Subject: Tracked bomb disposal robot, 30 a year

Hello,

Our police technical service equips the bomb squads of 30 districts and wants to build its own remote-controlled tracked robot with an arm and gripper. It should inspect and carry off suspect objects while the officers stay back. We need 30 a year. Our squads' technicians will repair them with hand tools.

It works in streets, trains and stairwells. The tracked base may be 1,100 mm long and must pass a 500 mm aisle. It must clear 50 mm of rubble between the tracks, climb 30° ramps and stairs with 180 mm risers and 280 mm treads, and drive at 2.5 km/h. Four people carry it from the van, so it should weigh 70 kg. Dust and hoses call for IP65. It comes off kerbs hard: whatever it carries inside must stay put at 3 g.

The arm must hold 5 kg at 1.8 m ahead of its first lifting joint, and at 0.9 m to the side. It must reach over a boot sill and still choose the angle at which it takes the object. The gripper should open to 150 mm. The operator must see both the way ahead and the grip.

A mission lasts 2 hours. Our vans charge at 24 V. Our sensors clamp onto MIL-STD-1913 rails, 21.2 mm wide with 5.3 mm slots at a pitch of 10 mm. One button on the robot must stop all motion while pictures and radio stay on, and neither arm nor load may drop when power fails.

The builder is a precision machining firm with one assembly bench. There is no money for moulds, press tools or casting patterns; simple drilling jigs are fine. We aim at 50,000 euros a robot in parts and labour.

Regards,
Head of equipment, police technical service

**Design reasoning**

**Stairs set the base, the aisle sets its width**

Stairs with 180 risers and 280 treads have their edges √(180² + 280²) = 333 mm apart. To keep two edge spacings under the robot, the track needs at least 666 mm of flat run. It also needs a raised nose to mount the first step. A fixed raised nose gives both only in a longer base: with the sprocket axis 412 behind my datum and the nose rising from 242 ahead of it, the flat run is at most 654. I want the base short, so that it can turn on stairwell landings. So the nose becomes a powered flipper, 191 long. Lowered, it gives 822 of flat run. Raised by its 60° swing, it lifts the nose wheel's axis to 248 above the floor.

One endless track per side runs round sprocket, rollers and nose wheel. The path changes as the flipper swings, so two springs per side press the nose wheel out. Each is squeezed from 72 to 56 at 28 N/mm, 448 N, so about 900 N a side. The road wheels sit in pairs on rocking bogies with gas struts.

The hull is 200 wide, with 184 inside. Two battery packs of 78 stand side by side in it, low and near the middle. The 85 wide tracks run at 170 from the centre. The outermost points are the sprockets' end screws, 435 across. The four carry grips end at 212 from the centre, inside the track's edge.

**An arm with one joint to spare**

Two links of about 690 and a wrist would reach 1.8 m. But shoulder, elbow and wrist are then all used up in setting the gripper's place and angle, so the arm can't also choose how it passes the sill. I take three links, of 478, 576 and 582 between axes. With 423 from the wrist to the middle of the pads, the reach is 2,059.

5 kg at 2.06 m is 101 N m. The arm's own weight brings the shoulder to about 265 N m, by my estimate. The first elbow carries about 173, the second 88 and the wrist pitch 26.

A motor in line with each gear is the simple layout, but it plugs the axis, and I want the cables there, away from snags. So a flat motor stands beside the axis and drives a hollow strain wave gear by a toothed belt. Five separate joint designs would cost five sets of fixtures and spares; one design in three sizes serves the price.

- Shoulder and first elbow: 0.4 N m × 6 × 160 × 0.76 = 292 N m; the size 32 gear limits this to 281.
- Turret: the same gear with a 0.22 N m motor gives 161. With the arm stretched on a 30° slope it would need about 140.
- Second elbow: size 25, 120 N m.
- Wrist pitch: size 20, 35 N m.

Each output turns in one crossed roller bearing. A power-off brake sits on the gear's input shaft, so a broken belt doesn't release the arm. At the shoulder it holds 2.5 × 160 = 400 N m, at the second elbow 192, at the wrist 60.

The wrist rolls without end, at 9 N m, so a 5 kg load may hang 180 off the roll axis. The gripper's M8 spindle works toggle links and locks itself. At 1.6 N m and an efficiency of 0.25 it pulls 2.0 kN, which leaves about 130 N at the closed pads. Friction of 0.5 on two pads then carries 130 N against the load's 49.

**Tracks and flipper**

Each track drive gives 36 N m at a cord radius of 92, so 391 N, or 783 N for both. At 79 kg a 30° ramp takes 388 N, plus about 70 of rolling resistance. Nine teeth at a pitch of 64.4 and 90 rpm make 3.1 km/h.

The flipper's gearmotor gives 50 N m. Gears of 17 and 54 teeth raise it to about 154, against an estimated 128 with the arm stretched ahead. The tooth force is 50 / 0.017 = 2.9 kN, too much to hang on a gearhead's shaft, so the pinion's outer end has its own bearing in the hull side. A friction hub slips at 200 N m when a kerb hits the nose.

**Thirty a year from plate, bar and block**

A hull milled from one block would start at 838 × 214 × 200 with its tow eyes, or 97 kg of aluminium. I weld it instead: laser-cut 8 mm sides of 6061 and a 4 mm 5052 belly with four bends. Welding pulls the sides about, so their bearing seats are bored in line afterwards, and bulkhead and turret case go in with 1 mm peelable shims.

Castings would need patterns, so links, housings and bogies are milled from 6061, with walls from 3 mm in the links. Wheels, roller pods and spacers are turned; the 28 wheels of bogies, rollers and flipper are alike. Flipper hubs, fingers and roll shaft are 7075. The bogie pins, stop pins and flipper shaft are 42CrMo4, the track drive shafts stainless steel. The sprocket's toothed ring is milled from acetal. Lids are laser-cut sheet. The rear console, with its angled panel, is printed in PA12, which needs no mould. Gaskets are cut from sheet.

Strain wave gears, motors, brakes, encoders, tracks, cameras, radio and batteries are bought. The joint driver board is our own, and six alike serve flipper, turret, shoulder, both elbows and wrist pitch, so a squad stocks one spare.

**Power, cables and water**

Two packs of 25.2 V and 20 Ah hold 1,008 Wh, an average of 504 W over 2 hours. The stop button drops two relays in series that feed all the drives, and the brakes close. Cameras and radio have their own supply. Cameras look out from nose, shoulder, wrist and gripper.

One bus runs from board to board through the hollow joints. Only the endless wrist roll needs a slip ring. The thin hull lids lie on 3 mm foam, pressed to 2 by metal limiters at the screws. The joints have O-rings, the driven shafts lip seals.

**From bench to repair**

The hull is welded and bored first. Then come the flipper drive, the bulkhead with its boards and the turret drive. Running gear and electronics tray follow. Each arm joint is built into its link or housing on the bench, and the links are mounted outward from the base while the looms are threaded through. The front deck goes on before the shoulder, which stands above it; the other lids close last. A belly hatch opens on three drivers and the turret's motor.

**Check against the brief**

- Base length: met, 984 with the flipper down, and at most 1,013 with it level and the nose wheels fully out.
- 500 mm aisle: met, 435.
- Rubble: met, 56 under the hull sides.
- Mass: missed. My parts estimate is about 79 kg against the specified 70, so nearly 20 kg a person. The grips' straight part is 70 long, short for a gloved hand. Longer ones must lock in for carrying and come off for driving; that lock still has to be worked out. The weight has no cheap cure: even without the packs, 79 − 2 × 2.9 = 73 kg remain, so I ask the buyer whether 79 kg is acceptable.
- Speed: met, 3.1 km/h.
- 30° ramp: the pull suffices; grip and balance are to be tested. Stairs: to be tested.
- 5 kg at 1.8 m ahead: to be tested, for torque and balance. By estimate the shoulder still has 6 % spare at 2.06 m.
- 5 kg at 0.9 m to the side: to be tested. Fully stretched sideways, the robot tips even without a load. So the controller limits reach, to about 1 m by estimate, and raises the flipper only with the arm drawn back.
- Passing a sill at a chosen angle: the spare joint allows it; to be tested.
- Gripper opening: met, 172 at the pads' inner edges. A flat hold on wide loads: missed. Each pad then leans 23° outward, so wide smooth loads may slip; how soon is to be tested. The pads must swivel to lie flat, and we still have to work out mounts that fit into the 172 − 150 = 22 to spare.
- 2 hours: to be tested. Both tracks at full torque and speed would take 679 W at the shafts alone, beyond the average.
- IP65: to be tested.
- 3 g: to be tested. Foam under the lid would hold each pack down with about 91 N against 85, a margin that the foam's scatter or a bowed lid can use up. So a bent steel strap, 24 wide and 3 thick, lies across both packs' handles and is screwed to the hull sides. At 3 g each pack pushes with 85 N at 46 from the strap's end, which bends it to about 110 N/mm² against a yield of 355. Lengthwise and outward the cradle has to stop the packs: its rim is 5 high, but their lower edges are chamfered by 4, so just 1 bears. The rim must be made higher.
- Rails: met, 21.2 wide with 5.3 slots at a pitch of 10.
- Views: the nose and shoulder cameras face ahead, the wrist and gripper cameras face the grip; whether arm or load hides too much is to be tested.
- Stop button: its relays cut every drive and leave cameras and radio on; to be tested.
- Charging at 24 V: to be tested. The packs' 25.2 V is a nominal value: their seven cells in series need 7 × 4.2 = 29.4 V for a full charge, more than the van's 24 V. So we supply a lithium-ion charger with each robot that steps the 24 V up to 29.4 V at 8 A. That is 235 W, or about 11 A from the van at 90 % efficiency, and 40 Ah take at least 5 hours. We choose a type that starts without sensing the packs, as the diode in the charging circuit may hide them. The diode also takes a few tenths of a volt, so the packs end slightly short of full; how far is to be tested.
- No drop at power loss: the brakes and the self-locking spindle provide for it; to be tested.
- Hand tools: met for lids and packs, though a pack change means eight lid screws and the strap's two. Changing the hull's driver boards through the belly hatch is to be tested. The looms have no plugs at the joints, so changing a link means threading and crimping again. A new link's dowel holes must also be reamed to suit the old joint's hub, and a new seal ring faced to suit the link. How squads do all this with hand tools, perhaps with plugs and a reaming jig, has to be worked out before release.
- No moulds, press tools or patterns: met by the choice of processes.
- 30 a year from one bench: not shown. That leaves 52 / 30 = 1.7 weeks a robot, and the assembly hours still have to be added up.
- 50,000 euros: not costed. The shared joint design, like wheels and boards, welded hull and bought units serve it.

**Next, as the model below has neither swivelling pads nor longer grips nor a higher pack cradle yet**

1. Draw and load-test pads, grips and pack cradle, load-test the packs' strap, and work out link changes and bench hours; this holds up release.
2. Get the buyer's answer on weight; this holds it up too.
3. Try the charger on the robot before release, through the diode in the charging circuit.
4. Put a first robot through the open tests above, beginning with tipping, stop button and power loss, and cost it; only then release the series.

design.py (build123d, millimetres) builds the pieces and their assembly, and ends with product, the parts list, where each made piece names the folder of its shop programs. Its other words: bodies: what moves as one, the first standing still; joins: how the copies of a body hold; joints: a tree, each at 0 in the pose drawn; stops: copies that meet at the end of a range; loops: pins that close a linkage; couples: gears, screws, belts and cables; rolls: how it runs on the floor; springs: their two ends; order: each copy with the way it comes from, and how far; show: about six seconds of the product at work; along: threaded on before the wire is fixed; yearly: how many are made in a year; spec: the ratings, loads, sizes and flows of such a product; drives: what moves each axis; tools: tool points with their payload; harnesses: wires and cables with their ends, holds and runs, cut to length; tolerances: datums, sizes and fits that matter, by piece. Part 1 of 5:

FILE: design.py
"""Tracked bomb disposal robot with a flipper, a turret, a three-link folding arm and a gripper."""

import math
from collections import defaultdict, namedtuple
from contextlib import contextmanager

from build123d import *


# Places in the side view are (forward, height). Forward is -y, and +x is the robot's left.

# ---- Hull
HULL_HALF, SIDE_T, BELLY_T, BELLY_R = 100, 8, 4, 6
INNER_HALF = HULL_HALF - SIDE_T
REAR_TOP, FRONT_TOP, FLOOR = 223, 269, 68
TAIL, STEP, NOSE = -456, 41, 304
BELLY_LINE = [(TAIL, REAR_TOP), (TAIL, FLOOR - BELLY_T), (250, FLOOR - BELLY_T), (NOSE, 126), (NOSE, 212), (270, 268)]
SIDE_LINE = [(-464, REAR_TOP), (-464, 56, 14), (256, 56, 14), (326, 132, 14), (326, 232), (296, FRONT_TOP, 6), (STEP, FRONT_TOP), (STEP, REAR_TOP)]
TOW_EYES, TOW_EYE_D, TOW_HOLE = [(320, 250), (-478, 204)], 40, 20
SIDE_PANELS = [(-236, 140, 206), (-176, 140, 206), (72, 160, 212), (122, 160, 212)]
DECK_T, DECK_SEAM, WELD_PLAY = 3, -334, 0.15
SHIM = 1  # peeled to suit each welded hull, beside the bulkhead and the turret case
GASKET_T, GASKET_GAP = 1, 0.8  # solid rubber under the stiff covers
DECK_FOAM, DECK_GAP, LID_FOAM, LID_GAP = 3, 2, 1.5, 1  # closed-cell foam of 35 kPa under the thin ones
LIMITER_D, LID_STOP_D = 6, 5.5  # what their screws clamp through
BRIDGE, BRIDGE_T, BRIDGE_SCREWS = (-351, -326), 6, [(-344, -50), (-344, 50)]
HATCH = (68, -68, 160, 68)
HATCH_SCREWS = [(f, x) for f in (59, 114, 169) for x in (-77, 0, 77) if f != 114 or x]
REAR_SCREWS, FRONT_SCREWS = [-446, -344, -318, -164, -8, 22], [60, 160, 258]
LEDGES, LEDGE = [(33, REAR_TOP), (258.5, FRONT_TOP)], (16, 8)
BULKHEAD_T, BULKHEAD_SCREWS, BULKHEAD_HOLE = 8, [82, 140, 250], (0, 202)
WALL_AT, TRAY_AT, TRAY_T = -182, 140, 3
TRAY_SCREWS = [(f, s * 78) for f in (WALL_AT, -392) for s in (-1, 1)]
BATTERY, BATTERY_AT, BATTERY_OFF = (196, 78, 118), -74, 45.5
BATTERY_GRIP, SPINE = (130, 24, 33), (170, 12, 112)
STRAP_SCREW, STRAP_W, STRAP_T = (BATTERY_AT, 196), 24, 3  # the screws' holes end under the side boxes
CONSOLE_LINE = [(TAIL, 0), (-335, 0), (-335, 5), (-368, 38), (TAIL, 38)]
PANEL_AT, STOP_AT, AERIAL_AT, SWITCH_AT, TETHER_AT = (-352, 22), -48, 28, 64, (TAIL, 19)
CHARGE_AT = -44
HANDLE_AT, HANDLE_SPAN = (-262, -57), 116
FRONT_GRIP, REAR_GRIP, CROSS_BAR = (402, 329), (-499, 280), (-390, 280)
FRONT_FEET, REAR_FEET = [(246, 246), (279, 229)], [(-350, 204), (-384, 200)]
BRACKET_AT, BRACKET_T = 112, 10
NOSE_CAMERA_AT, NOSE_SLOPE = (279.7, 252), math.degrees(math.atan2(34, 56))
NOSE_SCREWS, LIP_SCREW, HULL_VENT = [-84, -28, 28, 84], (316, 167), (NOSE, 162, -60)  # the screws blank threads for attachments

# ---- Running gear
TRACK_AT, TRACK_W, CARCASS, CLEAT, TRACK_PITCHES = 170, 85, 8, 10, 33
WHEEL_R, WHEEL_OFF, WHEEL_W = 39, 20, 20
AXLE_H = WHEEL_R + CARCASS + CLEAT
SPROCKET_R, SPROCKET_TEETH, SPROCKET_PCD = 87, 9, 68
SPROCKET = (-412, SPROCKET_R + CARCASS + CLEAT)
ROLLERS = [(208, 211), (-281, 171)]
BOGIE_HALF, BOGIE_DROP, BOGIE_SWING = 77, 45, 7.5
BOGIES = {"front": ((130, 119.3), 14), "rear": ((-206, AXLE_H + BOGIE_DROP), 0)}
BOGIE_STOP, BOGIE_EYE = (30, -22), (34, 2)
BOX_AT, BOX_DEPTH, BOX_BEVEL, BOX_EYE, BADGE = (-32, 158), 90, 2, (84, 18), (46, 25)
BOX_SCREWS = [(-67.5, 39.5), (67.5, 39.5), (-36, -44), (36, -44)]
POD_D, POD_IN, CAP_W = 34, 3, 4
Pod = namedtuple("Pod", "length pcd m flange")
ROLLER_POD, BOGIE_POD = Pod(38, 46, 5, 5), Pod(58, 54, 6, 8)
STOP_PIN, STOP_SEAT, BOGIE_RECESS = 14, 26, (20, 9)
PRESS = 0.02  # interference of ball bearings and keys
CARTRIDGE_D, CARTRIDGE_PCD, DRIVE_BEARINGS = 52, 70, (3, 41)
FLIPPER, FLIPPER_L, FLIPPER_SWING, LEG_OFF = (242, 148), 191, 60, 28
FLIPPER_ANGLE = -math.degrees(math.asin((FLIPPER[1] - AXLE_H) / FLIPPER_L))
NOSE_WHEEL = (FLIPPER[0] + FLIPPER_L * math.cos(math.radians(FLIPPER_ANGLE)), AXLE_H)
LEG_ROOT, SPRING_FROM, SPRING_TO, LEG_PIN, LEG_END = 24, 60, 116, 96, 140
# The track holds the nose wheel between the ends of its stroke, against 900 N of the two springs, and so has 480 N of tension.
LEG_STROKE, LEG_ROD, LEG_BORE_END = (-16, 6), 15, 130
SPRING_D, SPRING_WIRE, SPRING_TURNS = 25, 4, 7
FLANGE_D, FLANGE_PCD = 48, 60
FLIPPER_TEETH, FLIPPER_MODULE, FLIPPER_MESH = (17, 54), 2, 213
FLIPPER_MOTOR_D, FLIPPER_MOTOR_PCD, FLIPPER_PILOT = 62, 52, 40
FLIPPER_JOURNAL, PINION_SEAT_D, PINION_SEAT, PINION_RELIEF = 24.97, 37.06, 5, 0.5  # for a 6805 bearing in retaining compound
GEAR_WEB, SLIP_D, SLIP_BUSH, SET_ANGLE = (70, 78), 68, 44, 120
SHAFT_KEY, SHAFT_KEYS, HUB_KEY = (8, 7, 45), (63.5, -59), (6, 6, 56)
STOP_ARM, STOP_TOE, FLIPPER_ENCODER_PCD = 42, 18, 56
OVERRUN = 1  # degrees from the end of a driven range to its hard stop
MOUNT_LEGS = [(-18, 34), (-22, -30), (26, -28)]

# ---- Joints: one design in three sizes. z runs from the housing's face toward its cover
# hold: the brake's torque, and limit: the gear's mean torque, in N m
Size = namedtuple("Size", "name gear ratio spline width pcd m count cup length bore end flex_pcd flex_m pin link_pcd link_m link_n reach teeth belt shaft brake hold limit")
LARGE = Size("large", 32, 160, 110, 14, 100, 5, 16, 82, 44, 90, 24, 40, 8, 5, 72, 6, 8, 87.5, 96, 360, 25, 66, 2.5, 281)
MEDIUM = Size("medium", 25, 160, 85, 10, 75, 4, 16, 63, 37, 70, 19, 30, 6, 4, 56, 6, 6, 70, 72, 282, 20, 56, 1.2, 140)
SMALL = Size("small", 20, 100, 70, 7, 62, 3, 12, 51, 33, 60, 18, 26, 5, 3, 46, 5, 6, 69, 56, 252, 20, 44, 0.6, 64)
Motor = namedtuple("Motor", "watts d length torque amps")  # torque and amps without end
MOTOR_60, MOTOR_50, MOTOR_43 = Motor(100, 60, 36, 0.4, 4.7), Motor(80, 50, 30, 0.22, 4), Motor(65, 43, 27, 0.13, 3.3)
JOINT_GAP, ROLLER_W, SPLINE_AT, CASE_FLOOR, SOCKET_FLOOR, HUB_PLAY = 3, 8, 18, 20, 6, 0.08
NIP = 0.03  # by which the inner ring of a crossed roller bearing is clamped, and by which the outer ring stands out of its seat
LAND = 0.15  # by which a retainer's land stands proud of its flange, so that it clamps the narrowest outer ring in the deepest seat
RING_STOCK = 0.25  # on the length of a seal ring, until it is faced to suit
PLATE_AT, PULLEY_AT, WEB_END, PULLEY_END, GUARD_AT, GUARD_T = 9, 15.1, 18.8, 22.1, 24, 1.5  # from the back of the circular spline
MAGNET, AIR_GAP, LEAF_T = (2, 12.5), 0.2, 0.3
INPUT_SHOULDER = (5, 7)  # between the input shaft's two bearings
FLEX_PIN_L, FLEX_PIN_SEAT, DIAMOND_HEAD = 12, 8.2, 4
MOTOR_TEETH, BELT_PITCH, BELT_W = 16, 3, 6  # 3MGT
BRAKE_TAGS, ENCODER_LEAD = (-45, 11), 50  # angle and height; angle
MOTOR_EARS, MOTOR_PCD, TIE_AT = 36, 28, 34
DRIVER, DRIVER_HOLES = (108, 48), [(x, y) for x in (-49.5, 49.5) for y in (-19.5, 19.5)]
MAIN_BOARD, MAIN_HOLES, MAIN_AT = (100, 150), [(x, y) for x in (-45, 45) for y in (-70, 0, 70)], -242
WRIST_BOARD, WRIST_HOLES, WRIST_BOARD_AT = (90, 42), [(x, y) for x in (-40.5, 40.5) for y in (-16.5, 16.5)], (83, -19.5)
BOARD_T, BOSS_H = 1.6, 4.5
TRACK_DRIVER_AT, TRACK_DRIVER_HOLES = (-340, 62), [(-37, 0), (37, 0)]
RADIO_AT, RADIO_HOLES = -422, [(0, -20), (0, 20)]
PLUGS = {"XT60": (15.5, 8.2, 8), "MR60": (19, 8, 8), "JST PH 3": (7.8, 4.5, 4.5), "JST PH 4": (9.8, 4.5, 4.5), "JST PH 9": (19.8, 4.5, 4.5), "JST PH 12": (25.8, 4.5, 4.5)}
TRACK_DRIVER_H, TRACK_DRIVER_SOCKETS = 22, {"XT60": (24, 0), "JST PH 3": (8, 0), "JST PH 9": (-6, 0), "MR60": (-22, 0)}
RADIO_H, RADIO_SOCKETS, RADIO_SMA = 24, {"JST PH 12": (12, -28), "JST PH 4": (12, 0)}, (8, 28)

# ---- Turret and shoulder
TURRET, TURRET_FACE, TURRET_MOTOR = 163, 233, 150
TURRET_SCREWS, TURRET_DOWELS, TURRET_SEAT = [70, 118, 166], [94, 142], (-111, 16)
TURRET_SWING, TURRET_STOP, LUG_H = 150, 69, 10
PLATE_H, PLATE_T, NECK_D, NECK_PCD, SWING_R = 275, 6, 104, 94, 121
FOOT_TOP = PLATE_H + 2 * PLATE_T
FOOT_BOLTS = [(f, s * 80) for f in (-62, -5, 48) for s in (-1, 1)]
HOUSING_BOLTS = [(f, x) for f in (88, 140, 202) for x in (-10, -54)]
RISER, RISER_TIE, LAMP_GROOVE = (158, -30), (156, 311), [(163, 56), (140, 66), (126, 66)]
SHOULDER, SHOULDER_FACE, SHOULDER_W, SHOULDER_MOTOR, SHOULDER_LID_T = (202, 358), 2, 66, 192, 4
SHOULDER_LINE = [(66, FOOT_TOP), (240, FOOT_TOP), (274, 344), (274, 408), (244, 426), (172, 421), (53, 361), (56, 326)]
SHOULDER_SCREWS = [(72, 295), (170, 294), (234, 295), (264, 404), (240, 418), (160, 408), (64, 345)]
SHOULDER_CAMERA, SHOULDER_RAIL, SHOULDER_GLAND = (369, 34), (112, 345), (190, 320)
CAMERA_LEDGE = 60
CHEEK_AT, CHEEK_T, CHEEK_BOLTS = 53, 15, FOOT_BOLTS[3::2]
LAMP, LAMP_AT, LAMP_FOOT, LAMP_REACH = (94, 58, 64), (280, 389), 226, 36

# ---- Links. x runs along a link from its own axis, and z across the robot
LOWER_L, LOWER_ANGLE, LINK_FACE, LINK_W, CRANK, CRANK_AT = 478, 115, -19, 42, 24, (162, 228)
LOWER_MOTOR, LOWER_BOARD = 176, (288, 6)  # behind the middle link, the head holds the first elbow's drive
# The head stands 11 proud of the middle link, to leave a wall round that gear
LOWER_LINE = [(-60, -25), (-25, -58), (25, -58), (60, -50), (162, -45), (228, -34), (370, -34), (453, -61), (503, -61), (539, -25),
              (539, 25), (503, 61), (453, 61), (356, 46), (228, 50), (162, 53), (45, 57), (14, 67), (-29, 60), (-60, 25)]
LOWER_SCREWS = [(-55, 0), (-24, -53), (12, 62), (66, -45), (130, 49.5), (140, -41.5), (250, -29.5), (250, 45), (303, -29.5), (303, 43.5), (356, -29.5), (356, 42)]
CAP_FROM, CAP_H, CAP_SCREWS = 366, 27, [(416, -44.5), (416, 50.5), (501, -56), (501, 56), (534, -23), (534, 23)]
LOWER_LID_T, LID_T, LINK_WALL, LINK_FLOOR, PLUG_AT = 3, 2.5, 3, 3.5, 82
MIDDLE_END, MIDDLE_ANGLE, MIDDLE_W, ELBOW_HALF, ELBOW_COVER_H = (567, 99), -5, 46, 50, 18
ELBOW_LONG = 100
MIDDLE_TOP, MIDDLE_BOTTOM = [(100, 35), (253, 35), (436, 100), (467, 134)], [(100, -35), (228, -35), (467, 52)]
MIDDLE_SCREWS = [(108, -30.5), (108, 30.5), (170, -30.5), (180, 30.5), (240, -26), (254, 30.5), (316, 2), (300, 47), (458, 53.5), (458, 117)]
MIDDLE_BOARD, MIDDLE_RAIL = ((374, 48), 200), (154, 0)
UPPER_L, UPPER_ANGLE, UPPER_HALF, HEAD_HALF, HEAD_LONG, HEAD_W, HEAD_COVER_H = 582, 88, 37, 46, 96, 54, 15
UPPER_SCREWS = [(x, s * 32.5) for x in (109, 200, 291, 382, 473) for s in (-1, 1)]
UPPER_RAILS, UPPER_BOARD, WINDOW = [189, 385], (364, 0), (50, 8, 22, 38)
HEAD_HOLES = [(x, z) for x in (17, 60) for z in (19, 46)]  # they locate clamp-on attachments
RAIL_L, RAIL_W, RAIL_H, RAIL_EARS = 100, 21.2, 9.5, [(x, y) for x in (-43, 43) for y in (-15.5, 15.5)]  # MIL-STD-1913
RAIL_SECTION = [(7.4, 3), (RAIL_W / 2, 6.2), (RAIL_W / 2, 6.8), (7.9, RAIL_H)]

# ---- Wrist and gripper
WRIST_ANGLE, WRIST_W, WRIST_LID_T, WRIST_FRONT, WRIST_TOP, WRIST_BOTTOM = 1, 62, 4, 144, 59, -46
WRIST_LINE = [(-42, -30), (-26, WRIST_BOTTOM), (WRIST_FRONT, WRIST_BOTTOM), (WRIST_FRONT, WRIST_TOP), (-18, WRIST_TOP), (-42, 35)]
WRIST_SCREWS = [(-37.5, -24), (-37.5, 22), (28, -41.5), (20, 54.5), (139.6, -32), (139.6, 48)]
ROLL_AXIS, ROLL_TEETH, ROLL_FACE, ROLL_TAIL = (29, 33), (17, 48), 179, 80
ROLL_CENTRES = sum(ROLL_TEETH) / 2
ROLL_PASSAGE, PINION_ROOM, ROLL_BUSH, ROLL_JOURNAL = 14, 16.5, (8, 10, 4), 7.97
SPINDLE_SEAL, BODY_SPIGOT = 3, 1  # their lengths in the roll shaft's bore
COLLAR_SCREWS = [(x, y) for x in (-24.5, 24.5) for y in (24.5, -27, -68)]
TOP_RAIL, SIDE_RAIL, SLIP_RING_AT, CORD_SOCKET = 78, (70, 5), 72, (-30, 47, 46)
COLLAR_D, COLLAR_GROOVES, COLLAR_GROOVE = 59, (24, 27.5), (1.5, 0.6)
INDEX_AT, INDEX_SCREWS, SLIP_RING_L, ROLL_MOTOR_L, GRIP_MOTOR_AT = 102, (-8, 8), 26, 74, 102
KNOBS, PLUNGER, ADAPTER_SCREWS = [(-4, 32), (-4, -26)], (-27, -6), [(6, 0), (-10, 6)]
ADAPTER_T, TANG = 10, (16, 3.2)  # slots for a tool's forked tang
FINGER_PIVOT, FINGER_LUG, CROSSHEAD_PIN, GRIP_STROKE, GRIP_NOSE = (192, 35), (252, 31), (210, 13), 20, 258
FINGER_SCREWS, PAD = [(234, 50.5), (254, 50.5)], (406, 438, 3)
FINGER_LINE = [(226, 44, 2), (244, 42), (244, 24, 7), (262, 24, 4), (274, 30), (300, 33), (338, 30), (362, 17), (366, 9), (388, 9), (402, PAD[2]),
               (440, PAD[2]), (440, 10, 2), (414, 12), (338, 57, 8), (226, 57, 2)]

# ---- Standard screws: coarse pitch, clearance hole, key, and the heads of ISO 4762 and ISO 7380
PITCH = {3: 0.5, 4: 0.7, 5: 0.8, 6: 1, 8: 1.25, 10: 1.5, 12: 1.75}
CLEARANCE = {3: 3.4, 4: 4.5, 5: 5.5, 6: 6.6, 8: 9}
KEY = {3: 2.5, 4: 3, 5: 4, 6: 5, 8: 6, 10: 8}
CAP_HEAD = {3: 5.5, 4: 7, 5: 8.5, 6: 10, 8: 13, 10: 16}
BUTTON_HEAD = {3: 5.7, 4: 7.6, 5: 9.5, 6: 10.5, 8: 14}
FLANGE_HEAD = {6: 13.6, 8: 17.8}

X, Y, Z = Vector(1, 0, 0), Vector(0, 1, 0), Vector(0, 0, 1)
FEATURES = defaultdict(list)  # hole table, threads and turned contour of the piece that was built last


# ======================================================================== Sketches

def polar(r, angle, about=(0, 0)):
    return about[0] + r * math.cos(math.radians(angle)), about[1] + r * math.sin(math.radians(angle))


def ring(pcd, count, start=0, about=(0, 0)):
    return [polar(pcd / 2, start + 360 * k / count, about) for k in range(count)]


def at(spots, z):
    return [(x, y, z) for x, y in spots]


def both_sides(points):
    """An outline that is symmetric about its y axis, from its right half."""
    return points + [(-p[0], *p[1:]) for p in reversed(points)]


def shape(points, radius=0):
    """A polygon. A third number rounds that corner; radius rounds all others."""
    turn = sum(a[0] * b[1] - b[0] * a[1] for a, b in zip(points, points[1:] + points[:1]))
    with BuildSketch() as sketch:
        Polygon(*[p[:2] for p in (points if turn > 0 else points[::-1])], align=None)
        for p in points:
            if r := p[2] if len(p) > 2 else radius:
                fillet(sketch.vertices().sort_by_distance((*p[:2], 0))[0], r)
    return sketch.sketch


def rect(x0, y0, x1, y1, radius=0):
    return shape([(x0, y0), (x1, y0), (x1, y1), (x0, y1)], radius)


def discs(spots, d):
    with BuildSketch() as sketch:
        with Locations(*spots):
            Circle(d / 2)
    return sketch.sketch


def disc(d, spot=(0, 0)):
    return discs([spot], d)


def oval(a, b):
    with BuildSketch() as sketch:
        Ellipse(a, b)
    return sketch.sketch


def band(circles, grow=0):
    """What a taut band encloses round circles (x, y, r), given counter-clockwise."""
    pairs = list(zip(circles, circles[1:] + circles[:1]))
    normals = [math.degrees(math.atan2(b[1] - a[1], b[0] - a[0]) - math.acos((a[2] - b[2]) / math.dist(a[:2], b[:2]))) for a, b in pairs]
    with BuildSketch() as sketch:
        with BuildLine():
            for (a, b), n, following in zip(pairs, normals, normals[1:] + normals[:1]):
                Line(polar(a[2] + grow, n, a), polar(b[2] + grow, n, b))
                ThreePointArc(*[polar(b[2] + grow, n + (following - n) % 360 * k / 2, b) for k in range(3)])
        make_face()
    return sketch.sketch


def slot(a, b, width):
    return band([(*a, width / 2), (*b, width / 2)])


def inset(outline, wall):
    with BuildSketch() as sketch:
        add(outline)
        offset(amount=-wall)
    return sketch.sketch


def milled(room, radius=5.5):
    """A room with the corners that a cutter leaves."""
    return inset(inset(room, radius), -radius)


def bent(line, thickness, radius):
    """The edge of a bent sheet: the metal lies left of the line, and radius is the inner one."""
    ways = [math.degrees(math.atan2(b[1] - a[1], b[0] - a[0])) for a, b in zip(line, line[1:])]
    near, far = [], []
    for p, before, after in zip(line, ways[:1] + ways, ways + ways[-1:]):
        turn = (after - before + 180) % 360 - 180
        radii = (0, 0) if not turn else (radius + thickness, radius) if turn > 0 else (radius, radius + thickness)
        near.append((*p, radii[0]))
        far.append((*polar(thickness / math.cos(math.radians(turn / 2)), before + turn / 2 + 90, p), radii[1]))
    return shape(near + far[::-1])


def involute(module, teeth, backlash=0.1):
    """A spur gear of 20 degrees with a tooth on +x."""
    pitch, pressure = module * teeth / 2, math.radians(20)
    base, root, tip = pitch * math.cos(pressure), pitch - 1.25 * module, pitch + module

    def flank(r, centre, side):
        roll = math.acos(min(base / r, 1))
        half = (math.pi * module / 2 - backlash) / (2 * pitch) + math.tan(pressure) - pressure - math.tan(roll) + roll
        return polar(r, centre + side * math.degrees(half))

    foot = max(base, root)
    with BuildLine() as tooth:
        for side in (-1, 1):
            ThreePointArc(*[flank(r, 0, side) for r in (foot, (foot + tip) / 2, tip)])
            if foot > root:
                Line(flank(root, 0, side), flank(foot, 0, side))
        Line(flank(tip, 0, -1), flank(tip, 0, 1))
        Line(flank(root, 0, 1), flank(root, 360 / teeth, -1))
    return Face(Wire([Rot(0, 0, 360 * k / teeth) * edge for k in range(teeth) for edge in tooth.edges()]))


# ======================================================================== Features

def aim(point, way):
    """A place at point whose z axis runs along way."""
    return Plane(origin=point, z_dir=way).location


def spot(place, x=0, y=0, z=0):
    return (place * Pos(x, y, z)).position


def heading(place, way):
    return spot(place, *way) - place.position


def pad(sketch, z0, z1, plane=Plane.XY, mode=Mode.ADD):
    extrude(plane.offset(min(z0, z1)) * sketch, amount=abs(z1 - z0), dir=plane.z_dir, mode=mode)


def pocket(sketch, z0, z1, plane=Plane.XY):
    pad(sketch, z0, z1, plane, Mode.SUBTRACT)


def contour(steps):
    """(radius, z) points from (diameter, z) steps. A third number chamfers that corner."""
    corners, points = [Vector(s[0] / 2, s[1]) for s in steps], []
    for k, (step, p) in enumerate(zip(steps, corners)):
        beside = (corners[k - 1], corners[(k + 1) % len(steps)])
        points += [p + (q - p).normalized() * step[2] for q in beside] if len(step) > 2 else [p]
    return [(p.X, p.Y) for p in points]


def spun(steps):
    return Solid.revolve(Face(Wire.make_polygon([(r, 0, z) for r, z in contour(steps)])), 360, Axis.Z)


def turned(*steps):
    """A body of revolution about z through (diameter, z) steps."""
    FEATURES["contour"] = contour(steps)
    revolve(Plane.XZ * shape(FEATURES["contour"]), Axis.Z)


def stud(point, way, *steps):
    """A round feature that stands on point."""
    add(aim(point, way) * spun([(0, steps[0][1]), *steps, (0, steps[-1][1])]))


def thread(d, z0, z1, pitch=None, male=True):
    FEATURES["threads"].append({"male": male, "d": d, "pitch": pitch or PITCH[d], "from": [0, 0, z0], "to": [0, 0, z1]})


def hole(points, way, steps, place, **facts):
    way, points = heading(place, way), [spot(place, *p) for p in points]
    tool = spun([(0, steps[0][1]), *steps, (0, steps[-1][1])])
    add([aim(p, way) * tool for p in points], mode=Mode.SUBTRACT)
    FEATURES["holes"] += [dict(at=tuple(p), along=tuple(way), **facts) for p in points]
    return points, way


def drilled(points, way, d, depth, blind=False, place=Location()):
    hole(points, way, [(d, 0), (d, depth)], place, kind="drill", d=d, depth=depth, blind=blind)


def dimpled(points, way, d, depth):
    """Shallow holes that end in the drill's point."""
    hole(points, way, [(d, 0), (d, depth), (0.1, depth + 0.3 * d)], Location(), kind="drill", d=d, depth=depth, blind=True)


def clear(points, way, m, depth, place=Location()):
    drilled(points, way, CLEARANCE[m], depth, place=place)


def sunk(points, way, m, depth, place=Location()):
    """Clearance holes for ISO 10642 heads."""
    d, head = CLEARANCE[m], 2.24 * m
    hole(points, way, [(head, 0), (d, (head - d) / 2), (d, depth)], place, kind="drill", d=d, depth=depth, blind=False, sink=head)


def tapped(points, way, m, depth, blind=True, pitch=None, place=Location()):
    pitch = pitch or PITCH[m]
    steps = [(m, 0), (m, depth)] + [(m - pitch, depth), (m - pitch, depth + 2 * pitch)] * blind
    points, way = hole(points, way, steps, place, kind="tap", d=m, depth=depth, blind=blind, pitch=pitch)
    FEATURES["threads"] += [{"male": False, "d": m, "pitch": pitch, "from": list(p), "to": list(p + way * depth)} for p in points]


def reamed(points, way, d, depth, point=0, place=Location()):
    """point: the angle of the drill's point, where the hole is blind."""
    bottom = [(d - 0.2, depth), (d - 0.2, depth + 0.55), (0.1, depth + 0.55 + (d - 0.3) / 2 / math.tan(math.radians(point / 2)))] if point else []
    hole(points, way, [(d, 0), (d, depth)] + bottom, place, kind="ream", d=d, depth=depth, blind=bool(point))


def seat(points, way, d, depth, blind=True, lead=0.5, place=Location()):
    """A finely bored seat with a lead-in."""
    hole(points, way, [(d + 2 * lead, 0)] * bool(lead) + [(d, lead), (d, depth)], place, kind="seat", d=d, depth=depth, blind=blind, lead=lead)


def keyseat(r, z0, z1, width=6, depth=3.5):
    """DIN 6885 A, P9, on the +x side of a shaft."""
    pocket(slot((0, z0 + width / 2), (0, z1 - width / 2), width - PRESS), r - depth, r + 1, Plane.YZ)


def keyway(bore, z0, z1, width=6, depth=2.8):
    """DIN 6885, on the +x side of a bore."""
    FEATURES["keyways"].append({"w": width, "to": bore / 2 + depth, "span": (z0, z1)})
    pocket(rect(0, -width / 2, bore / 2 + depth, width / 2), z0, z1)


def teeth(module, count, z0, z1):
    FEATURES["teeth"].append({"module": module, "teeth": count, "from": z0, "to": z1})
    pocket(disc(module * (count + 4)) - involute(module, count), z0, z1)


# ======================================================================== Hull

FLIPPER_PINION = polar(FLIPPER_MODULE * sum(FLIPPER_TEETH) / 2, FLIPPER_MESH, FLIPPER)
PODS = ROLLERS + [pivot for pivot, _ in BOGIES.values()]


def moved(spots, origin, angle=0):
    return [tuple(spot(Pos(*origin) * Rot(0, 0, angle), *p))[:2] for p in spots]


def pod_angle(tilt):
    """Turns a pod's stop pin to its place: the front bogie lies against it, the rear one is in the middle of its swing."""
    return -math.degrees(math.atan2(BOGIE_STOP[0], -BOGIE_STOP[1])) + (tilt and tilt - BOGIE_SWING)


def pod_screws(pivot, tilt):
    return ring(BOGIE_POD.pcd, 3, 90 + pod_angle(tilt), pivot)


def flipper_stops():
    """The two screw heads that the stop arm's toe meets."""
    apart = OVERRUN + 2 * math.degrees(math.asin((STOP_TOE + CAP_HEAD[10]) / 4 / STOP_ARM))
    return [polar(STOP_ARM, FLIPPER_ANGLE + 90 + angle, FLIPPER) for angle in (-apart, FLIPPER_SWING + apart)]


def case_fixings(stations):
    return [(f, TURRET_FACE - CASE_FLOOR / 2) for f in stations]


def hull_side(out):
    """out: the way along z that its outer face looks. The seats of both sides are bored in line after welding."""
    face, inward = out * SIDE_T, Z * -out
    with BuildPart() as part:
        pad(inset(inset(shape(SIDE_LINE) + discs(TOW_EYES, TOW_EYE_D), -3.5), 3.5), 0, face)
        pocket(disc(7, (STEP - 2, REAR_TOP + 2)) + discs(TOW_EYES, TOW_HOLE), 0, face)
        for f, low, high in SIDE_PANELS:
            pocket(shape([(f + 18, low), (f + 58, low), (f + 40, high), (f, high)], 6), face, face - 3 * out)
        seat(at([SPROCKET], face), inward, CARTRIDGE_D, SIDE_T, blind=False)
        clear(at(ring(CARTRIDGE_PCD, 4, 45, SPROCKET), face), inward, 6, SIDE_T)
        seat(at(PODS, face), inward, POD_D, SIDE_T, blind=False)
        tapped(at([p for pod in ROLLERS for p in ring(ROLLER_POD.pcd, 3, 90, pod)], face), inward, ROLLER_POD.m, SIDE_T, blind=False)
        for pivot, tilt in BOGIES.values():
            tapped(at(pod_screws(pivot, tilt), face), inward, BOGIE_POD.m, SIDE_T, blind=False)
        seat(at([FLIPPER], face), inward, FLANGE_D, SIDE_T, blind=False)
        tapped(at(ring(FLANGE_PCD, 3, 90, FLIPPER), face), inward, 5, SIDE_T, blind=False)
        tapped(at([LIP_SCREW, STRAP_SCREW], face), inward, 5, SIDE_T, blind=False)
        tapped(at(FRONT_FEET + REAR_FEET, face), inward, 8, SIDE_T, blind=False)
        clear(at(moved(BOX_SCREWS, BOX_AT), face), inward, 5, SIDE_T)
        clear(at(case_fixings(TURRET_SCREWS), face), inward, 6, SIDE_T)
        reamed(at(case_fixings(TURRET_DOWELS), face), inward, 6, SIDE_T)
        sunk([(STEP + BULKHEAD_T / 2, h, face) for h in BULKHEAD_SCREWS], inward, 4, SIDE_T)
        if out > 0:
            sunk(at(moved(MOUNT_LEGS, FLIPPER_PINION), face), inward, 6, SIDE_T)
            pocket(disc(PINION_SEAT_D - 4, FLIPPER_PINION), 0, PINION_SEAT + PINION_RELIEF)
            seat(at([FLIPPER_PINION], 0), Z, PINION_SEAT_D, PINION_SEAT)
        else:
            tapped(at(flipper_stops(), face), inward, 10, SIDE_T, blind=False)
            tapped(at(ring(FLIPPER_ENCODER_PCD, 3, 30, FLIPPER), face), inward, 3, SIDE_T, blind=False)
        tapped([(f, REAR_TOP, face / 2) for f in REAR_SCREWS] + [(f, FRONT_TOP, face / 2) for f in FRONT_SCREWS], -Y, 4, 10)
    return part.part


def make_hull_side_right():
    return hull_side(1)


def make_hull_side_left():
    return hull_side(-1)


def make_belly():
    with BuildPart() as part:
        pad(bent(BELLY_LINE, BELLY_T, BELLY_R), -INNER_HALF, INNER_HALF)
        clear([(*polar(0.1, NOSE_SLOPE, NOSE_CAMERA_AT), 0)], Vector(polar(-1, NOSE_SLOPE)), 8, BELLY_T + 1)
        tapped([(*polar(0.1, NOSE_SLOPE, NOSE_CAMERA_AT), x) for x in NOSE_SCREWS], Vector(polar(-1, NOSE_SLOPE)), 4, BELLY_T + 0.2, blind=False)
        tapped([(*HULL_VENT[:2], -HULL_VENT[2])], -X, 10, BELLY_T, blind=False, pitch=1)
        pocket(rect(*HATCH, 10), -FLOOR, BELLY_T - FLOOR, Plane.XZ)
        tapped([(f, FLOOR - BELLY_T, x) for f, x in HATCH_SCREWS], Y, 4, BELLY_T, blind=False)
    return part.part


def make_ledge():
    with BuildPart() as part:
        Box(LEDGE[0], 2 * INNER_HALF, LEDGE[1])
    return part.part


def make_battery_wall():
    with BuildPart() as part:
        pad(rect(-INNER_HALF, FLOOR, INNER_HALF, TRAY_AT), 0, BULKHEAD_T)
        pocket(rect(-72, FLOOR + 16, -8, TRAY_AT - 18, 8) + rect(8, FLOOR + 16, 72, TRAY_AT - 18, 8), 0, BULKHEAD_T)
        pocket(discs(both_sides([(INNER_HALF, pod_screws(*BOGIES["rear"])[0][1])]), 14), 0, BULKHEAD_T)  # room for a bogie pod's screw and its tap
        tapped([(x, TRAY_AT, BULKHEAD_T / 2) for _, x in TRAY_SCREWS[:2]], -Y, 4, 10)
    return part.part


def make_battery_spine():  # guides the packs, and carries the bus between them
    long, thick, high = SPINE
    with BuildPart() as part:
        pad(rect(-long / 2, 0, long / 2, high, 3) - rect(12 - long / 2, -10, long / 2 - 12, high - 12, 8), -thick / 2, thick / 2)
    return part.part


def make_battery_cradle():
    x, y = BATTERY[0] / 2 + 0.3, BATTERY_OFF + BATTERY[1] / 2 + 0.3
    with BuildPart() as part:
        pad(rect(-x - 5, -y - 5, x + 5, y + 5, 4) - rect(-x, -y, x, y, 2), 0, 5)
    return part.part


def foam_gasket(outline, stops, d, thickness):
    with BuildPart() as part:
        pad(outline - discs(stops, d), 0, thickness)
    return part.part


def make_battery_strap():
    """Lies across both packs' handles. Its slots let it be pressed down on them before the screws are tightened."""
    end, top, h = INNER_HALF - WELD_PLAY, FLOOR + BATTERY[2] + BATTERY_GRIP[2] + STRAP_T, STRAP_SCREW[1]
    with BuildPart() as part:
        pad(bent([(end, h - 8), (end, top), (-end, top), (-end, h - 8)], STRAP_T, 3), -STRAP_W / 2, STRAP_W / 2)
        pocket(slot((h - 1, 0), (h + 1, 0), CLEARANCE[5]), -end, end, Plane.YZ)
    return part.part


HULL_DRIVERS = {"flipper": (64, 127), "shoulder": (12, 127), "turret": (-64, 127)}


def make_bulkhead():
    half, top = INNER_HALF - SHIM, 12
    bosses = [p for centre in HULL_DRIVERS.values() for p in moved(DRIVER_HOLES, centre, 90)]
    with BuildPart() as part:
        pad(shape([(6 - half, FLOOR + 0.5), (half - 6, FLOOR + 0.5), (half, FLOOR + 6), (half, FRONT_TOP), (-half, FRONT_TOP), (-half, FLOOR + 6)]), 0, BULKHEAD_T)
        pad(discs(bosses, 7), BULKHEAD_T, top)
        pocket(rect(-74, 88, 74, 166, 8) + rect(-74, 188, 74, FRONT_TOP - 10, 8), 3, BULKHEAD_T)
        pocket(disc(22, BULKHEAD_HOLE), 0, 3)
        tapped(at(bosses, top), -Z, 3, 8)
        for s in (-1, 1):
            tapped([(s * half, h, BULKHEAD_T / 2) for h in BULKHEAD_SCREWS], X * -s, 4, 9.5)
    return part.part


def make_bulkhead_shim():
    with BuildPart() as part:
        pad(rect(STEP, FLOOR + 6, STEP + BULKHEAD_T, FRONT_TOP), 0, SHIM)
        clear([(STEP + BULKHEAD_T / 2, h, SHIM) for h in BULKHEAD_SCREWS], -Z, 4, SHIM)
    return part.part


def make_case_shim():
    with BuildPart() as part:
        pad(rect(TURRET + TURRET_SEAT[0], TURRET_FACE - CASE_FLOOR, TURRET + TURRET_SEAT[1], TURRET_FACE), 0, SHIM)
        clear(at(case_fixings(TURRET_SCREWS + TURRET_DOWELS), SHIM), -Z, 6, SHIM)
    return part.part


def make_tray():
    with BuildPart() as part:
        pad(rect(TAIL + 8, -88, WALL_AT + 6, 88, 6), 0, TRAY_T)
        pocket(rect(-372, -26, -308, 26, 10), 0, TRAY_T)
        clear(at(TRAY_SCREWS + moved(RADIO_HOLES, (RADIO_AT, 0)), TRAY_T), -Z, 4, TRAY_T)
        drilled(at(moved(MAIN_HOLES, (MAIN_AT, 0)), TRAY_T), -Z, 4.2, TRAY_T)
        for s in (-1, 1):
            tapped(at(moved(TRACK_DRIVER_HOLES, (TRACK_DRIVER_AT[0], s * TRACK_DRIVER_AT[1])), TRAY_T), -Z, 3, TRAY_T, blind=False)
    return part.part


def rim_screws(stations):
    return [(f, s * (HULL_HALF - SIDE_T / 2)) for f in stations for s in (-1, 1)]


def console_window():
    return rect(TAIL + 10, -80, BRIDGE[0] - 2, 80, 8)


def make_tail_deck():
    with BuildPart() as part:
        pad(rect(TAIL - 2, -HULL_HALF - 4, DECK_SEAM - 0.3, HULL_HALF + 4, 3) - console_window(), 0, DECK_T)
        clear(at(rim_screws(REAR_SCREWS[:2]), DECK_T), -Z, 4, DECK_T)
        sunk(at(BRIDGE_SCREWS, DECK_T), -Z, 4, DECK_T)
    return part.part


def make_deck_bridge():  # carries the gasket under the seam
    with BuildPart() as part:
        pad(rect(BRIDGE[0], WELD_PLAY - INNER_HALF, BRIDGE[1], INNER_HALF - WELD_PLAY), 0, BRIDGE_T)
        tapped(at(BRIDGE_SCREWS, BRIDGE_T), -Z, 4, BRIDGE_T, blind=False)
    return part.part


def make_rear_deck():
    """The lid over batteries, fuses and main board."""
    with BuildPart() as part:
        pad(rect(DECK_SEAM + 0.3, -HULL_HALF - 4, STEP - 0.6, HULL_HALF + 4, 3), 0, DECK_T)
        clear(at(rim_screws(REAR_SCREWS[4:]), DECK_T), -Z, 4, DECK_T)
        sunk(at(rim_screws(REAR_SCREWS[2:4]), DECK_T), -Z, 4, DECK_T)
        clear(at(ring(HANDLE_SPAN, 2, 0, HANDLE_AT), DECK_T), -Z, 6, DECK_T)
    return part.part


def hatch_outline():
    return rect(HATCH[0] - 17, HATCH[1] - 17, HATCH[2] + 17, HATCH[3] + 17, 8)


def make_belly_hatch():  # opens on the three drivers and the turret's motor and belt
    with BuildPart() as part:
        pad(hatch_outline(), 0, BELLY_T)
        sunk(at(HATCH_SCREWS, 0), Z, 4, BELLY_T)
    return part.part


def make_front_deck():
    with BuildPart() as part:
        pad(rect(STEP, -HULL_HALF - 4, 272, HULL_HALF + 4, 3), 0, DECK_T)
        pocket(disc(NECK_D + 1, (TURRET, 0)), 0, DECK_T)
        sunk(at(rim_screws(FRONT_SCREWS), DECK_T), -Z, 4, DECK_T)
    return part.part


def deck_rim(rear, front):
    return rect(rear, -HULL_HALF - 2, front, HULL_HALF + 2, 3) - rect(rear + 10, 4 - INNER_HALF, front - 14, INNER_HALF - 4, 6)


def make_rear_gasket():
    rung = rect(BRIDGE[0], -INNER_HALF, BRIDGE[1], INNER_HALF)
    return foam_gasket(deck_rim(TAIL, STEP - 1) + rung, rim_screws(REAR_SCREWS) + BRIDGE_SCREWS, LIMITER_D + 0.05, DECK_FOAM)


def make_front_gasket():
    return foam_gasket(deck_rim(STEP, 268), rim_screws(FRONT_SCREWS), LIMITER_D + 0.05, DECK_FOAM)


def make_hatch_gasket():
    return foam_gasket(hatch_outline() - rect(*HATCH, 10), HATCH_SCREWS, LIMITER_D + 0.05, DECK_FOAM)


def make_console_gasket():
    return foam_gasket(rect(TAIL, -HULL_HALF - 4, CONSOLE_LINE[1][0], HULL_HALF + 4) - console_window(), rim_screws(REAR_SCREWS[:2]), 7, LID_FOAM)


def make_neck_seal_holder():
    with BuildPart() as part:
        turned((NECK_D + 0.6, -6.5, 0.5), (NECK_D + 15, -6.5, 0.5), (NECK_D + 15, 0), (NECK_D + 5, 0), (NECK_D + 5, -3.4), (NECK_D + 0.6, -3.4))
    return part.part


PANEL_WAY = Vector(1, 0, 1).normalized()


def on_panel(across):
    return PANEL_AT[0], across, PANEL_AT[1]


def make_console():
    ears = rim_screws(REAR_SCREWS[:2])
    with BuildPart() as part:
        pad(shape(CONSOLE_LINE), -HULL_HALF - 4, HULL_HALF + 4, Plane.XZ)
        pocket(inset(shape(CONSOLE_LINE), 3) + rect(TAIL + 3, 0, -338, 4), -86, 86, Plane.XZ)
        for f, x in ears:
            pocket(slot((f, x), (f, 1.2 * x), 11), 4, 50)
        for s in (-1, 1):
            pocket(rect(-436, s * 89, -372, s * (HULL_HALF + 1)), 0, 36)
        pad(discs(ears, 7), -LID_GAP, 0)
        clear(at(ears, 4), -Z, 4, 4 + LID_GAP)
        drilled([on_panel(STOP_AT), on_panel(SWITCH_AT)], -PANEL_WAY, 16.4, 4)
        drilled([on_panel(AERIAL_AT)], -PANEL_WAY, 12.4, 4)
        drilled([(TETHER_AT[0], x, TETHER_AT[1]) for x in (0, CHARGE_AT)], X, 12.4, 4)
    return part.part


def make_deck_clamp():
    span = REAR_SCREWS[5] - REAR_SCREWS[4]
    with BuildPart() as part:
        pad(rect(-24, -8, 24, 24, 3), 0, 8)
        clear(at(ring(span, 2), 8), -Z, 4, 8)
    return part.part


def make_front_bracket():
    with BuildPart() as part:
        pad(shape([(226, 234, 5), (272, 214, 10), (320, 224, 10), (372, 272, 30), (422, 326, 13), (398, 350, 13), (347, 288, 30), (226, 260, 5)]), 0, BRACKET_T)
        clear(at(FRONT_FEET + [FRONT_GRIP], BRACKET_T), -Z, 8, BRACKET_T)
    return part.part


def make_rear_bracket():
    with BuildPart() as part:
        pad(shape([(-513, 266, 13), (-440, 258, 20), (-402, 222, 20), (-398, 186, 8), (-334, 188, 8), (-332, 226, 10), (-380, 298, 16), (-513, 294, 13)]), 0, BRACKET_T)
        pocket(slot((-394, 250), (-366, 228), 14), 0, BRACKET_T)
        clear(at(REAR_FEET + [REAR_GRIP, CROSS_BAR], BRACKET_T), -Z, 8, BRACKET_T)
    return part.part


def sleeve(outside, bore, length, edge=0.3):
    with BuildPart() as part:
        turned((bore, 0, edge), (outside, 0, edge), (outside, length, edge), (bore, length, edge))
    return part.part


def make_bracket_spacer():
    return sleeve(20, 8.5, BRACKET_AT - HULL_HALF)


def make_carry_grip():
    with BuildPart() as part:
        turned((0, 0), (26, 0, 0.5), (26, 4), (22, 8), (22, 78), (28, 84), (28, 90, 1), (14, 90, 0.5), (14, 40), (0, 40))
        tapped([(0, 0, 0)], Z, 8, 18)
    return part.part


def make_cross_bar():
    with BuildPart() as part:
        turned((0, -BRACKET_AT), (25, -BRACKET_AT, 0.5), (25, BRACKET_AT, 0.5), (0, BRACKET_AT))
        for s in (-1, 1):
            tapped([(0, 0, s * BRACKET_AT)], Z * -s, 8, 18)
    return part.part


def make_bumper():
    with BuildPart() as part:
        turned((9, 0), (36, 0, 0.5), (36, 26), (30, 32), (30, 60, 2), (19, 60, 0.5), (19, 25), (9, 25))
    return part.part

# ======================================================================== Running gear

def make_side_box():
    outline = shape(both_sides([(14, -38, 11), (28, -50, 3), (42, -50, 3), (74, -26, 3), (74, 46, 8)]))
    ears = slot(*both_sides([BOX_EYE]), 16)
    with BuildPart() as part:
        pad(outline, 0, BOX_DEPTH)
        pad(inset(inset(outline + ears, -4.2), 4.2), BOX_DEPTH - 10, BOX_DEPTH)
        chamfer(part.edges().group_by(Axis.Z)[-1], BOX_BEVEL)
        pocket(milled(inset(outline, 3) - discs(BOX_SCREWS, 11), 10.5), 0, BOX_DEPTH - 4)
        pocket(oval(BADGE[0] + 3, BADGE[1] + 3), BOX_DEPTH - 1, BOX_DEPTH)
        tapped(at(BOX_SCREWS, 0), Z, 5, 10)
        tapped(at(both_sides([BOX_EYE]), BOX_DEPTH), -Z, 4, 10, blind=False)
    return part.part


def make_badge():
    with BuildPart() as part:
        pad(oval(*BADGE), 0, 2)
    return part.part


def make_road_wheel():
    with BuildPart() as part:
        turned((12, 0, 0.3), (17, 0), (17, 1), (2 * WHEEL_R, 1, 1.5), (2 * WHEEL_R, WHEEL_W - 1, 1.5), (17, WHEEL_W - 1), (17, WHEEL_W), (12, WHEEL_W, 0.3))
        pocket(disc(2 * WHEEL_R - 9) - disc(22), WHEEL_W - 6, WHEEL_W)
        window = milled((disc(2 * WHEEL_R - 11) - disc(25)) & shape([(4, 0), polar(50, -36, (4, 0)), polar(50, 36, (4, 0))]), 3.5)
        for k in range(5):
            pocket(Rot(0, 0, 72 * k) * window, 0, WHEEL_W)
    return part.part


def make_wheel_axle():
    end = WHEEL_OFF + WHEEL_W - 0.5
    with BuildPart() as part:
        turned((0, -end), (12, -end, 0.5), (12, 8 - WHEEL_OFF), (15, 8 - WHEEL_OFF), (15, WHEEL_OFF - 8), (12, WHEEL_OFF - 8), (12, end, 0.5), (0, end))
        for s in (-1, 1):
            tapped([(0, 0, s * end)], Z * -s, 8, 14)
    return part.part


def make_bogie():
    axles = both_sides([(BOGIE_HALF, -BOGIE_DROP)])
    web = shape(both_sides([(18, -40, 10), (36, -54, 10), (BOGIE_HALF, -56), (BOGIE_HALF, -34), (56, -18, 10), (22, 26, 8)]))
    with BuildPart() as part:
        pad(inset(inset(web + discs(axles, 36), -7), 7), 4, WHEEL_OFF)
        pad(discs(axles, 36) + disc(17), -WHEEL_OFF, 4)
        pad(disc(26), 2 - WHEEL_OFF, 4)
        pocket(discs(axles, 24), -WHEEL_OFF, WHEEL_OFF)
        pocket(discs(both_sides([BOGIE_STOP]), 20), 4, WHEEL_OFF - 3)
        for s in (-1, 1):
            seat(at(axles, s * WHEEL_OFF), Z * -s, 28 - PRESS, 8)
        seat([(0, 0, WHEEL_OFF)], -Z, *BOGIE_RECESS, lead=0.3)
        reamed([(0, 0, -WHEEL_OFF)], Z, 12, 2 * WHEEL_OFF - BOGIE_RECESS[1])
        tapped(at(both_sides([BOGIE_EYE]), WHEEL_OFF), -Z, 4, 10)
    return part.part


POD_BEARING = CAP_W - POD_IN  # where the inner bearing starts, behind the cap that shuts the hull


def make_bearing_pod():
    bore, (length, pcd, m, flange) = 28 - PRESS, ROLLER_POD
    with BuildPart() as part:
        turned((bore, -POD_IN, 0.5), (POD_D - 0.03, -POD_IN, 0.5), (POD_D - 0.03, SIDE_T), (56, SIDE_T, 0.3), (56, SIDE_T + flange, 0.5), (POD_D, SIDE_T + flange),
               (POD_D, length, 0.5), (bore, length, 0.5), (bore, length - 8), (24, length - 8), (24, POD_BEARING + 8), (bore, POD_BEARING + 8))
        clear(at(ring(pcd, 3, 90), SIDE_T + flange), -Z, m, flange)
    return part.part


POD_STOP = (0, -math.hypot(*BOGIE_STOP))


def make_bogie_pod():  # carries the bogie's stop pin up to the bogie
    length, pcd, m, flange = BOGIE_POD
    body = inset(inset(disc(POD_D + 2) + disc(STOP_PIN + 8, POD_STOP) + slot((0, 0), POD_STOP, 8), -6.5), 6.5)
    ears = [(*p, 7) for p in ring(pcd, 3, 90)]
    with BuildPart() as part:
        pad(band([*ears[:2], (*POD_STOP, 12), ears[2]]), SIDE_T, SIDE_T + flange)
        pad(disc(POD_D - 0.03), -POD_IN, SIDE_T)
        pad(body, SIDE_T + flange, length)
        pocket(disc(24), -POD_IN, length)
        seat([(0, 0, -POD_IN)], Z, 28 - PRESS, CAP_W + 8)
        seat([(0, 0, length)], -Z, 28 - PRESS, 8)
        seat(at([POD_STOP], length), -Z, STOP_PIN, STOP_SEAT)
        clear(at(ring(pcd, 3, 90), SIDE_T), Z, m, flange)
    return part.part


def make_bearing_spacer():
    return sleeve(17, 12.1, ROLLER_POD.length - POD_BEARING - 16)


def make_bogie_spacer():
    return sleeve(17, 12.1, BOGIE_POD.length - POD_BEARING - 16)


def make_roller_spacer():
    return sleeve(17, 12.1, 2 * WHEEL_OFF)


def pod_axle(pod, face):
    """Its screw clamps everything on it, from the head out to face."""
    end, head = face - INNER_HALF - 0.5, POD_BEARING - 2.7
    with BuildPart() as part:
        turned((0, head), (17, head, 0.5), (17, POD_BEARING), (12, POD_BEARING), (12, pod.length), (11.97, pod.length + 1), (11.97, end, 0.5), (0, end))
        tapped([(0, 0, end)], -Z, 8, 14)
    return part.part


def make_roller_axle():
    return pod_axle(ROLLER_POD, TRACK_AT + WHEEL_OFF + WHEEL_W)


def make_bogie_pin():
    return pod_axle(BOGIE_POD, TRACK_AT + WHEEL_OFF - BOGIE_RECESS[1])


def make_stop_pin():
    with BuildPart() as part:
        turned((0, -STOP_SEAT), (STOP_PIN + 0.04, -STOP_SEAT, 0.8), (STOP_PIN + 0.04, 14), (10, 22), (10, 34, 0.5), (0, 34))
    return part.part


def make_strut_bush():
    with BuildPart() as part:
        turned((4.2, 0), (9, 0), (9, 2.5), (6, 2.5), (6, 7.7), (4.2, 7.7))
    return part.part


def make_sprocket_ring():
    tooth = shape([(SPROCKET_R - 4, -11), (SPROCKET_R + 11, -5, 3), (SPROCKET_R + 11, 5, 3), (SPROCKET_R - 4, 11)])
    outline = disc(2 * SPROCKET_R) + [Rot(0, 0, 360 * k / SPROCKET_TEETH - 90) * tooth for k in range(SPROCKET_TEETH)]
    with BuildPart() as part:
        pad(inset(inset(outline, -3.2), 3.2), -8, 8)
        pocket(disc(44.2) + discs(ring(122, SPROCKET_TEETH, 90), 28), -8, 8)
        clear(at(ring(SPROCKET_PCD, 6), 8), -Z, 6, 16)
    return part.part


def make_sprocket_drum():
    d = 2 * SPROCKET_R
    with BuildPart() as part:
        turned((44.2, 8, 0.5), (138, 8, 0.5), (138, 21), (d, 21, 1.5), (d, 39, 1.5), (d - 14, 39, 1), (d - 14, 27), (126, 27), (126, 14), (44.2, 14))
        clear(at(ring(SPROCKET_PCD, 6), 8), Z, 6, 6)
    return part.part


def make_sprocket_hub():
    with BuildPart() as part:
        turned((22, -14, 0.5), (44, -14, 1), (44, 14), (98, 14, 0.5), (98, 24), (84, 33), (52, 43), (38, 43), (38, 39), (22, 39, 0.5))
        tapped(at(ring(SPROCKET_PCD, 6), 14), Z, 6, 14)
        drilled(at(ring(SPROCKET_PCD, 6, 30), 14), Z, 9, 28)
        keyway(22, -14, 39)
    return part.part


def make_hub_washer():
    return sleeve(34, 8.5, 4, 0.5)


def make_drive_cartridge():
    bore, (inner, outer) = 47 - PRESS, DRIVE_BEARINGS
    with BuildPart() as part:
        turned((bore, 0, 0.5), (CARTRIDGE_D - 0.03, 0, 0.5), (CARTRIDGE_D - 0.03, SIDE_T), (84, SIDE_T, 0.3), (84, 16, 0.5), (55, 16),
               (55, 60, 0.5), (bore, 60, 0.5), (bore, outer), (42, outer), (42, inner + 12), (bore, inner + 12))
        clear(at(ring(CARTRIDGE_PCD, 4, 45), 16), -Z, 6, 8)
    return part.part


def make_drive_shaft():  # the end screw clamps sprocket hub, seal sleeve, bearings and spacer against the collar
    collar = DRIVE_BEARINGS[0]
    with BuildPart() as part:
        turned((0, -44), (19.98, -44, 1), (19.98, -1), (31, -1, 0.5), (31, collar), (25, collar), (25, 63, 0.5), (21.98, 63), (21.98, 116.5, 1), (0, 116.5))
        keyseat(10, -39, -7)
        keyseat(11, 74, 106)
        tapped([(0, 0, 116.5)], -Z, 8, 18)
    return part.part


def make_drive_spacer():
    return sleeve(31, 25.1, DRIVE_BEARINGS[1] - DRIVE_BEARINGS[0] - 12)


def make_seal_sleeve():
    return sleeve(32, 25.04, 11)


def make_flipper_flange():
    bore = 42 - PRESS
    with BuildPart() as part:
        turned((bore, 0, 0.5), (FLANGE_D - 0.03, 0, 0.5), (FLANGE_D - 0.03, SIDE_T), (70, SIDE_T, 0.3), (70, SIDE_T + 5, 0.5), (FLANGE_D, SIDE_T + 5),
               (FLANGE_D, 36, 2), (32, 36, 0.5), (32, 31), (29, 31), (29, 29), (37, 29), (37, 28), (bore, 28))
        clear(at(ring(FLANGE_PCD, 3, 90), SIDE_T + 5), -Z, 5, 5)
    return part.part


def make_flipper_shaft():
    end = TRACK_AT + 39.5
    shoulder = INNER_HALF + 15.7  # faced to suit the hull
    half = [(24, shoulder, 0.3), (20, shoulder), (20, TRACK_AT - 40, 0.3), (17.98, TRACK_AT - 40), (17.98, end, 1), (0, end)]
    with BuildPart() as part:
        turned(*[(d, -z, *edge) for d, z, *edge in reversed(half)], *half)
        for z in SHAFT_KEYS:
            keyseat(12, z - SHAFT_KEY[2] / 2, z + SHAFT_KEY[2] / 2, SHAFT_KEY[0], 4)
        for s in (-1, 1):
            keyseat(9, s * TRACK_AT - HUB_KEY[2] / 2, s * TRACK_AT + HUB_KEY[2] / 2)
            tapped([(0, 0, s * end)], Z * -s, 6, 14)
    return part.part


def make_flipper_gear():  # its web lies between the slip hub's linings
    tip, (rear, front) = FLIPPER_MODULE * (FLIPPER_TEETH[1] + 2), GEAR_WEB
    with BuildPart() as part:
        turned((SLIP_BUSH + 0.05, rear, 0.5), (tip, rear), (tip, 86), (91, 86, 0.5), (91, front), (SLIP_BUSH + 0.05, front, 0.5))
        teeth(FLIPPER_MODULE, FLIPPER_TEETH[1], rear, 86)
    return part.part


def make_flipper_pinion():  # its journal runs in a bearing in the hull's side
    tip, end = FLIPPER_MODULE * (FLIPPER_TEETH[0] + 2), INNER_HALF + PINION_SEAT - 0.5
    with BuildPart() as part:
        turned((14.02, 62, 0.5), (26, 62, 0.5), (26, 69), (tip, 69), (tip, 88), (FLIPPER_JOURNAL, 88), (FLIPPER_JOURNAL, end, 0.5), (14.02, end, 0.5))
        teeth(FLIPPER_MODULE, FLIPPER_TEETH[0], 69, 88)
        keyway(14, 62, end, 5, 2.3)
    return part.part


def make_stop_arm():
    rear, front = (SHAFT_KEYS[1] + s * SHAFT_KEY[2] / 2 for s in (-1, 1))
    with BuildPart() as part:
        pad(band([(0, 0, 21), (0, STOP_ARM, STOP_TOE / 2)]), rear, rear + 10)
        pad(disc(STOP_TOE, (0, STOP_ARM)), 1 - INNER_HALF, rear)
        pad(disc(40), rear + 10, front)
        seat([(0, 0, front)], -Z, 24.02, SHAFT_KEY[2], blind=False)
        tapped([(*polar(20, SET_ANGLE), SHAFT_KEYS[1])], Vector(polar(-1, SET_ANGLE)), 5, 9, blind=False)
        keyway(24, rear, front, SHAFT_KEY[0], 3.3)
    return part.part


def make_flipper_mount():
    with BuildPart() as part:
        pad(inset(inset(disc(FLIPPER_MOTOR_D + 5) + [slot((0, 0), leg, 16) for leg in MOUNT_LEGS], -9), 9), 56, 64)
        pad(discs(MOUNT_LEGS, 15), 64, INNER_HALF)
        seat([(0, 0, 56)], Z, FLIPPER_PILOT, 8, blind=False)
        sunk(at(ring(FLIPPER_MOTOR_PCD, 4), 64), -Z, 5, 8)
        tapped(at(MOUNT_LEGS, INNER_HALF), -Z, 6, 14)
    return part.part


def make_flipper_hub():
    with BuildPart() as part:
        pad(shape([(-15.5, -15.5, 15), (LEG_ROOT, -15.5, 3), (LEG_ROOT, 15.5, 3), (-15.5, 15.5, 15)]), -40, 40)
        reamed([(0, 0, 40)], -Z, 18, 80)
        tapped([(LEG_ROOT, 0, s * LEG_OFF) for s in (-1, 1)], -X, 12, 18, blind=False, pitch=1.25)
        keyway(18, -40, 40)
    return part.part


def make_flipper_washer():
    return sleeve(26, 6.5, 2)


def make_spring_leg():
    end = LEG_BORE_END + LEG_STROKE[0] - 0.5
    with BuildPart() as part:
        turned((0, LEG_ROOT - 12), (12, LEG_ROOT - 12, 0.8), (12, LEG_ROOT - 2), (10.2, LEG_ROOT - 2), (10.2, LEG_ROOT), (25, LEG_ROOT, 0.5), (25, SPRING_FROM - 4),
               (29, SPRING_FROM - 2), (29, SPRING_FROM, 0.3), (LEG_ROD - 0.06, SPRING_FROM), (LEG_ROD - 0.06, end, 1), (0, end))
        pocket(slot(*[(0, LEG_PIN + travel) for travel in LEG_STROKE], 4.2), -8, 8, Plane.YZ)  # across the robot, where bending leaves no stress
        thread(12, LEG_ROOT - 12, LEG_ROOT - 2, 1.25)
    return part.part


def make_spring_sleeve():
    mouth = SPRING_FROM - LEG_STROKE[0]  # a blow ends on this face, not on the pin
    with BuildPart() as part:
        turned((LEG_ROD, mouth, 0.3), (18.6, mouth, 0.3), (18.6, 106), (20, 107), (20, 125), (18.6, 125), (18.6, 128), (26, 128, 1), (26, LEG_END, 1), (0, LEG_END),
               (0, LEG_BORE_END), (LEG_ROD, LEG_BORE_END))
        tapped([(0, 0, LEG_END)], -Z, 6, LEG_END - LEG_BORE_END, blind=False)
        reamed([(9.3, 0, LEG_PIN)], -X, 4, 18.6)
        thread(20, 106, 125, 1)
    return part.part
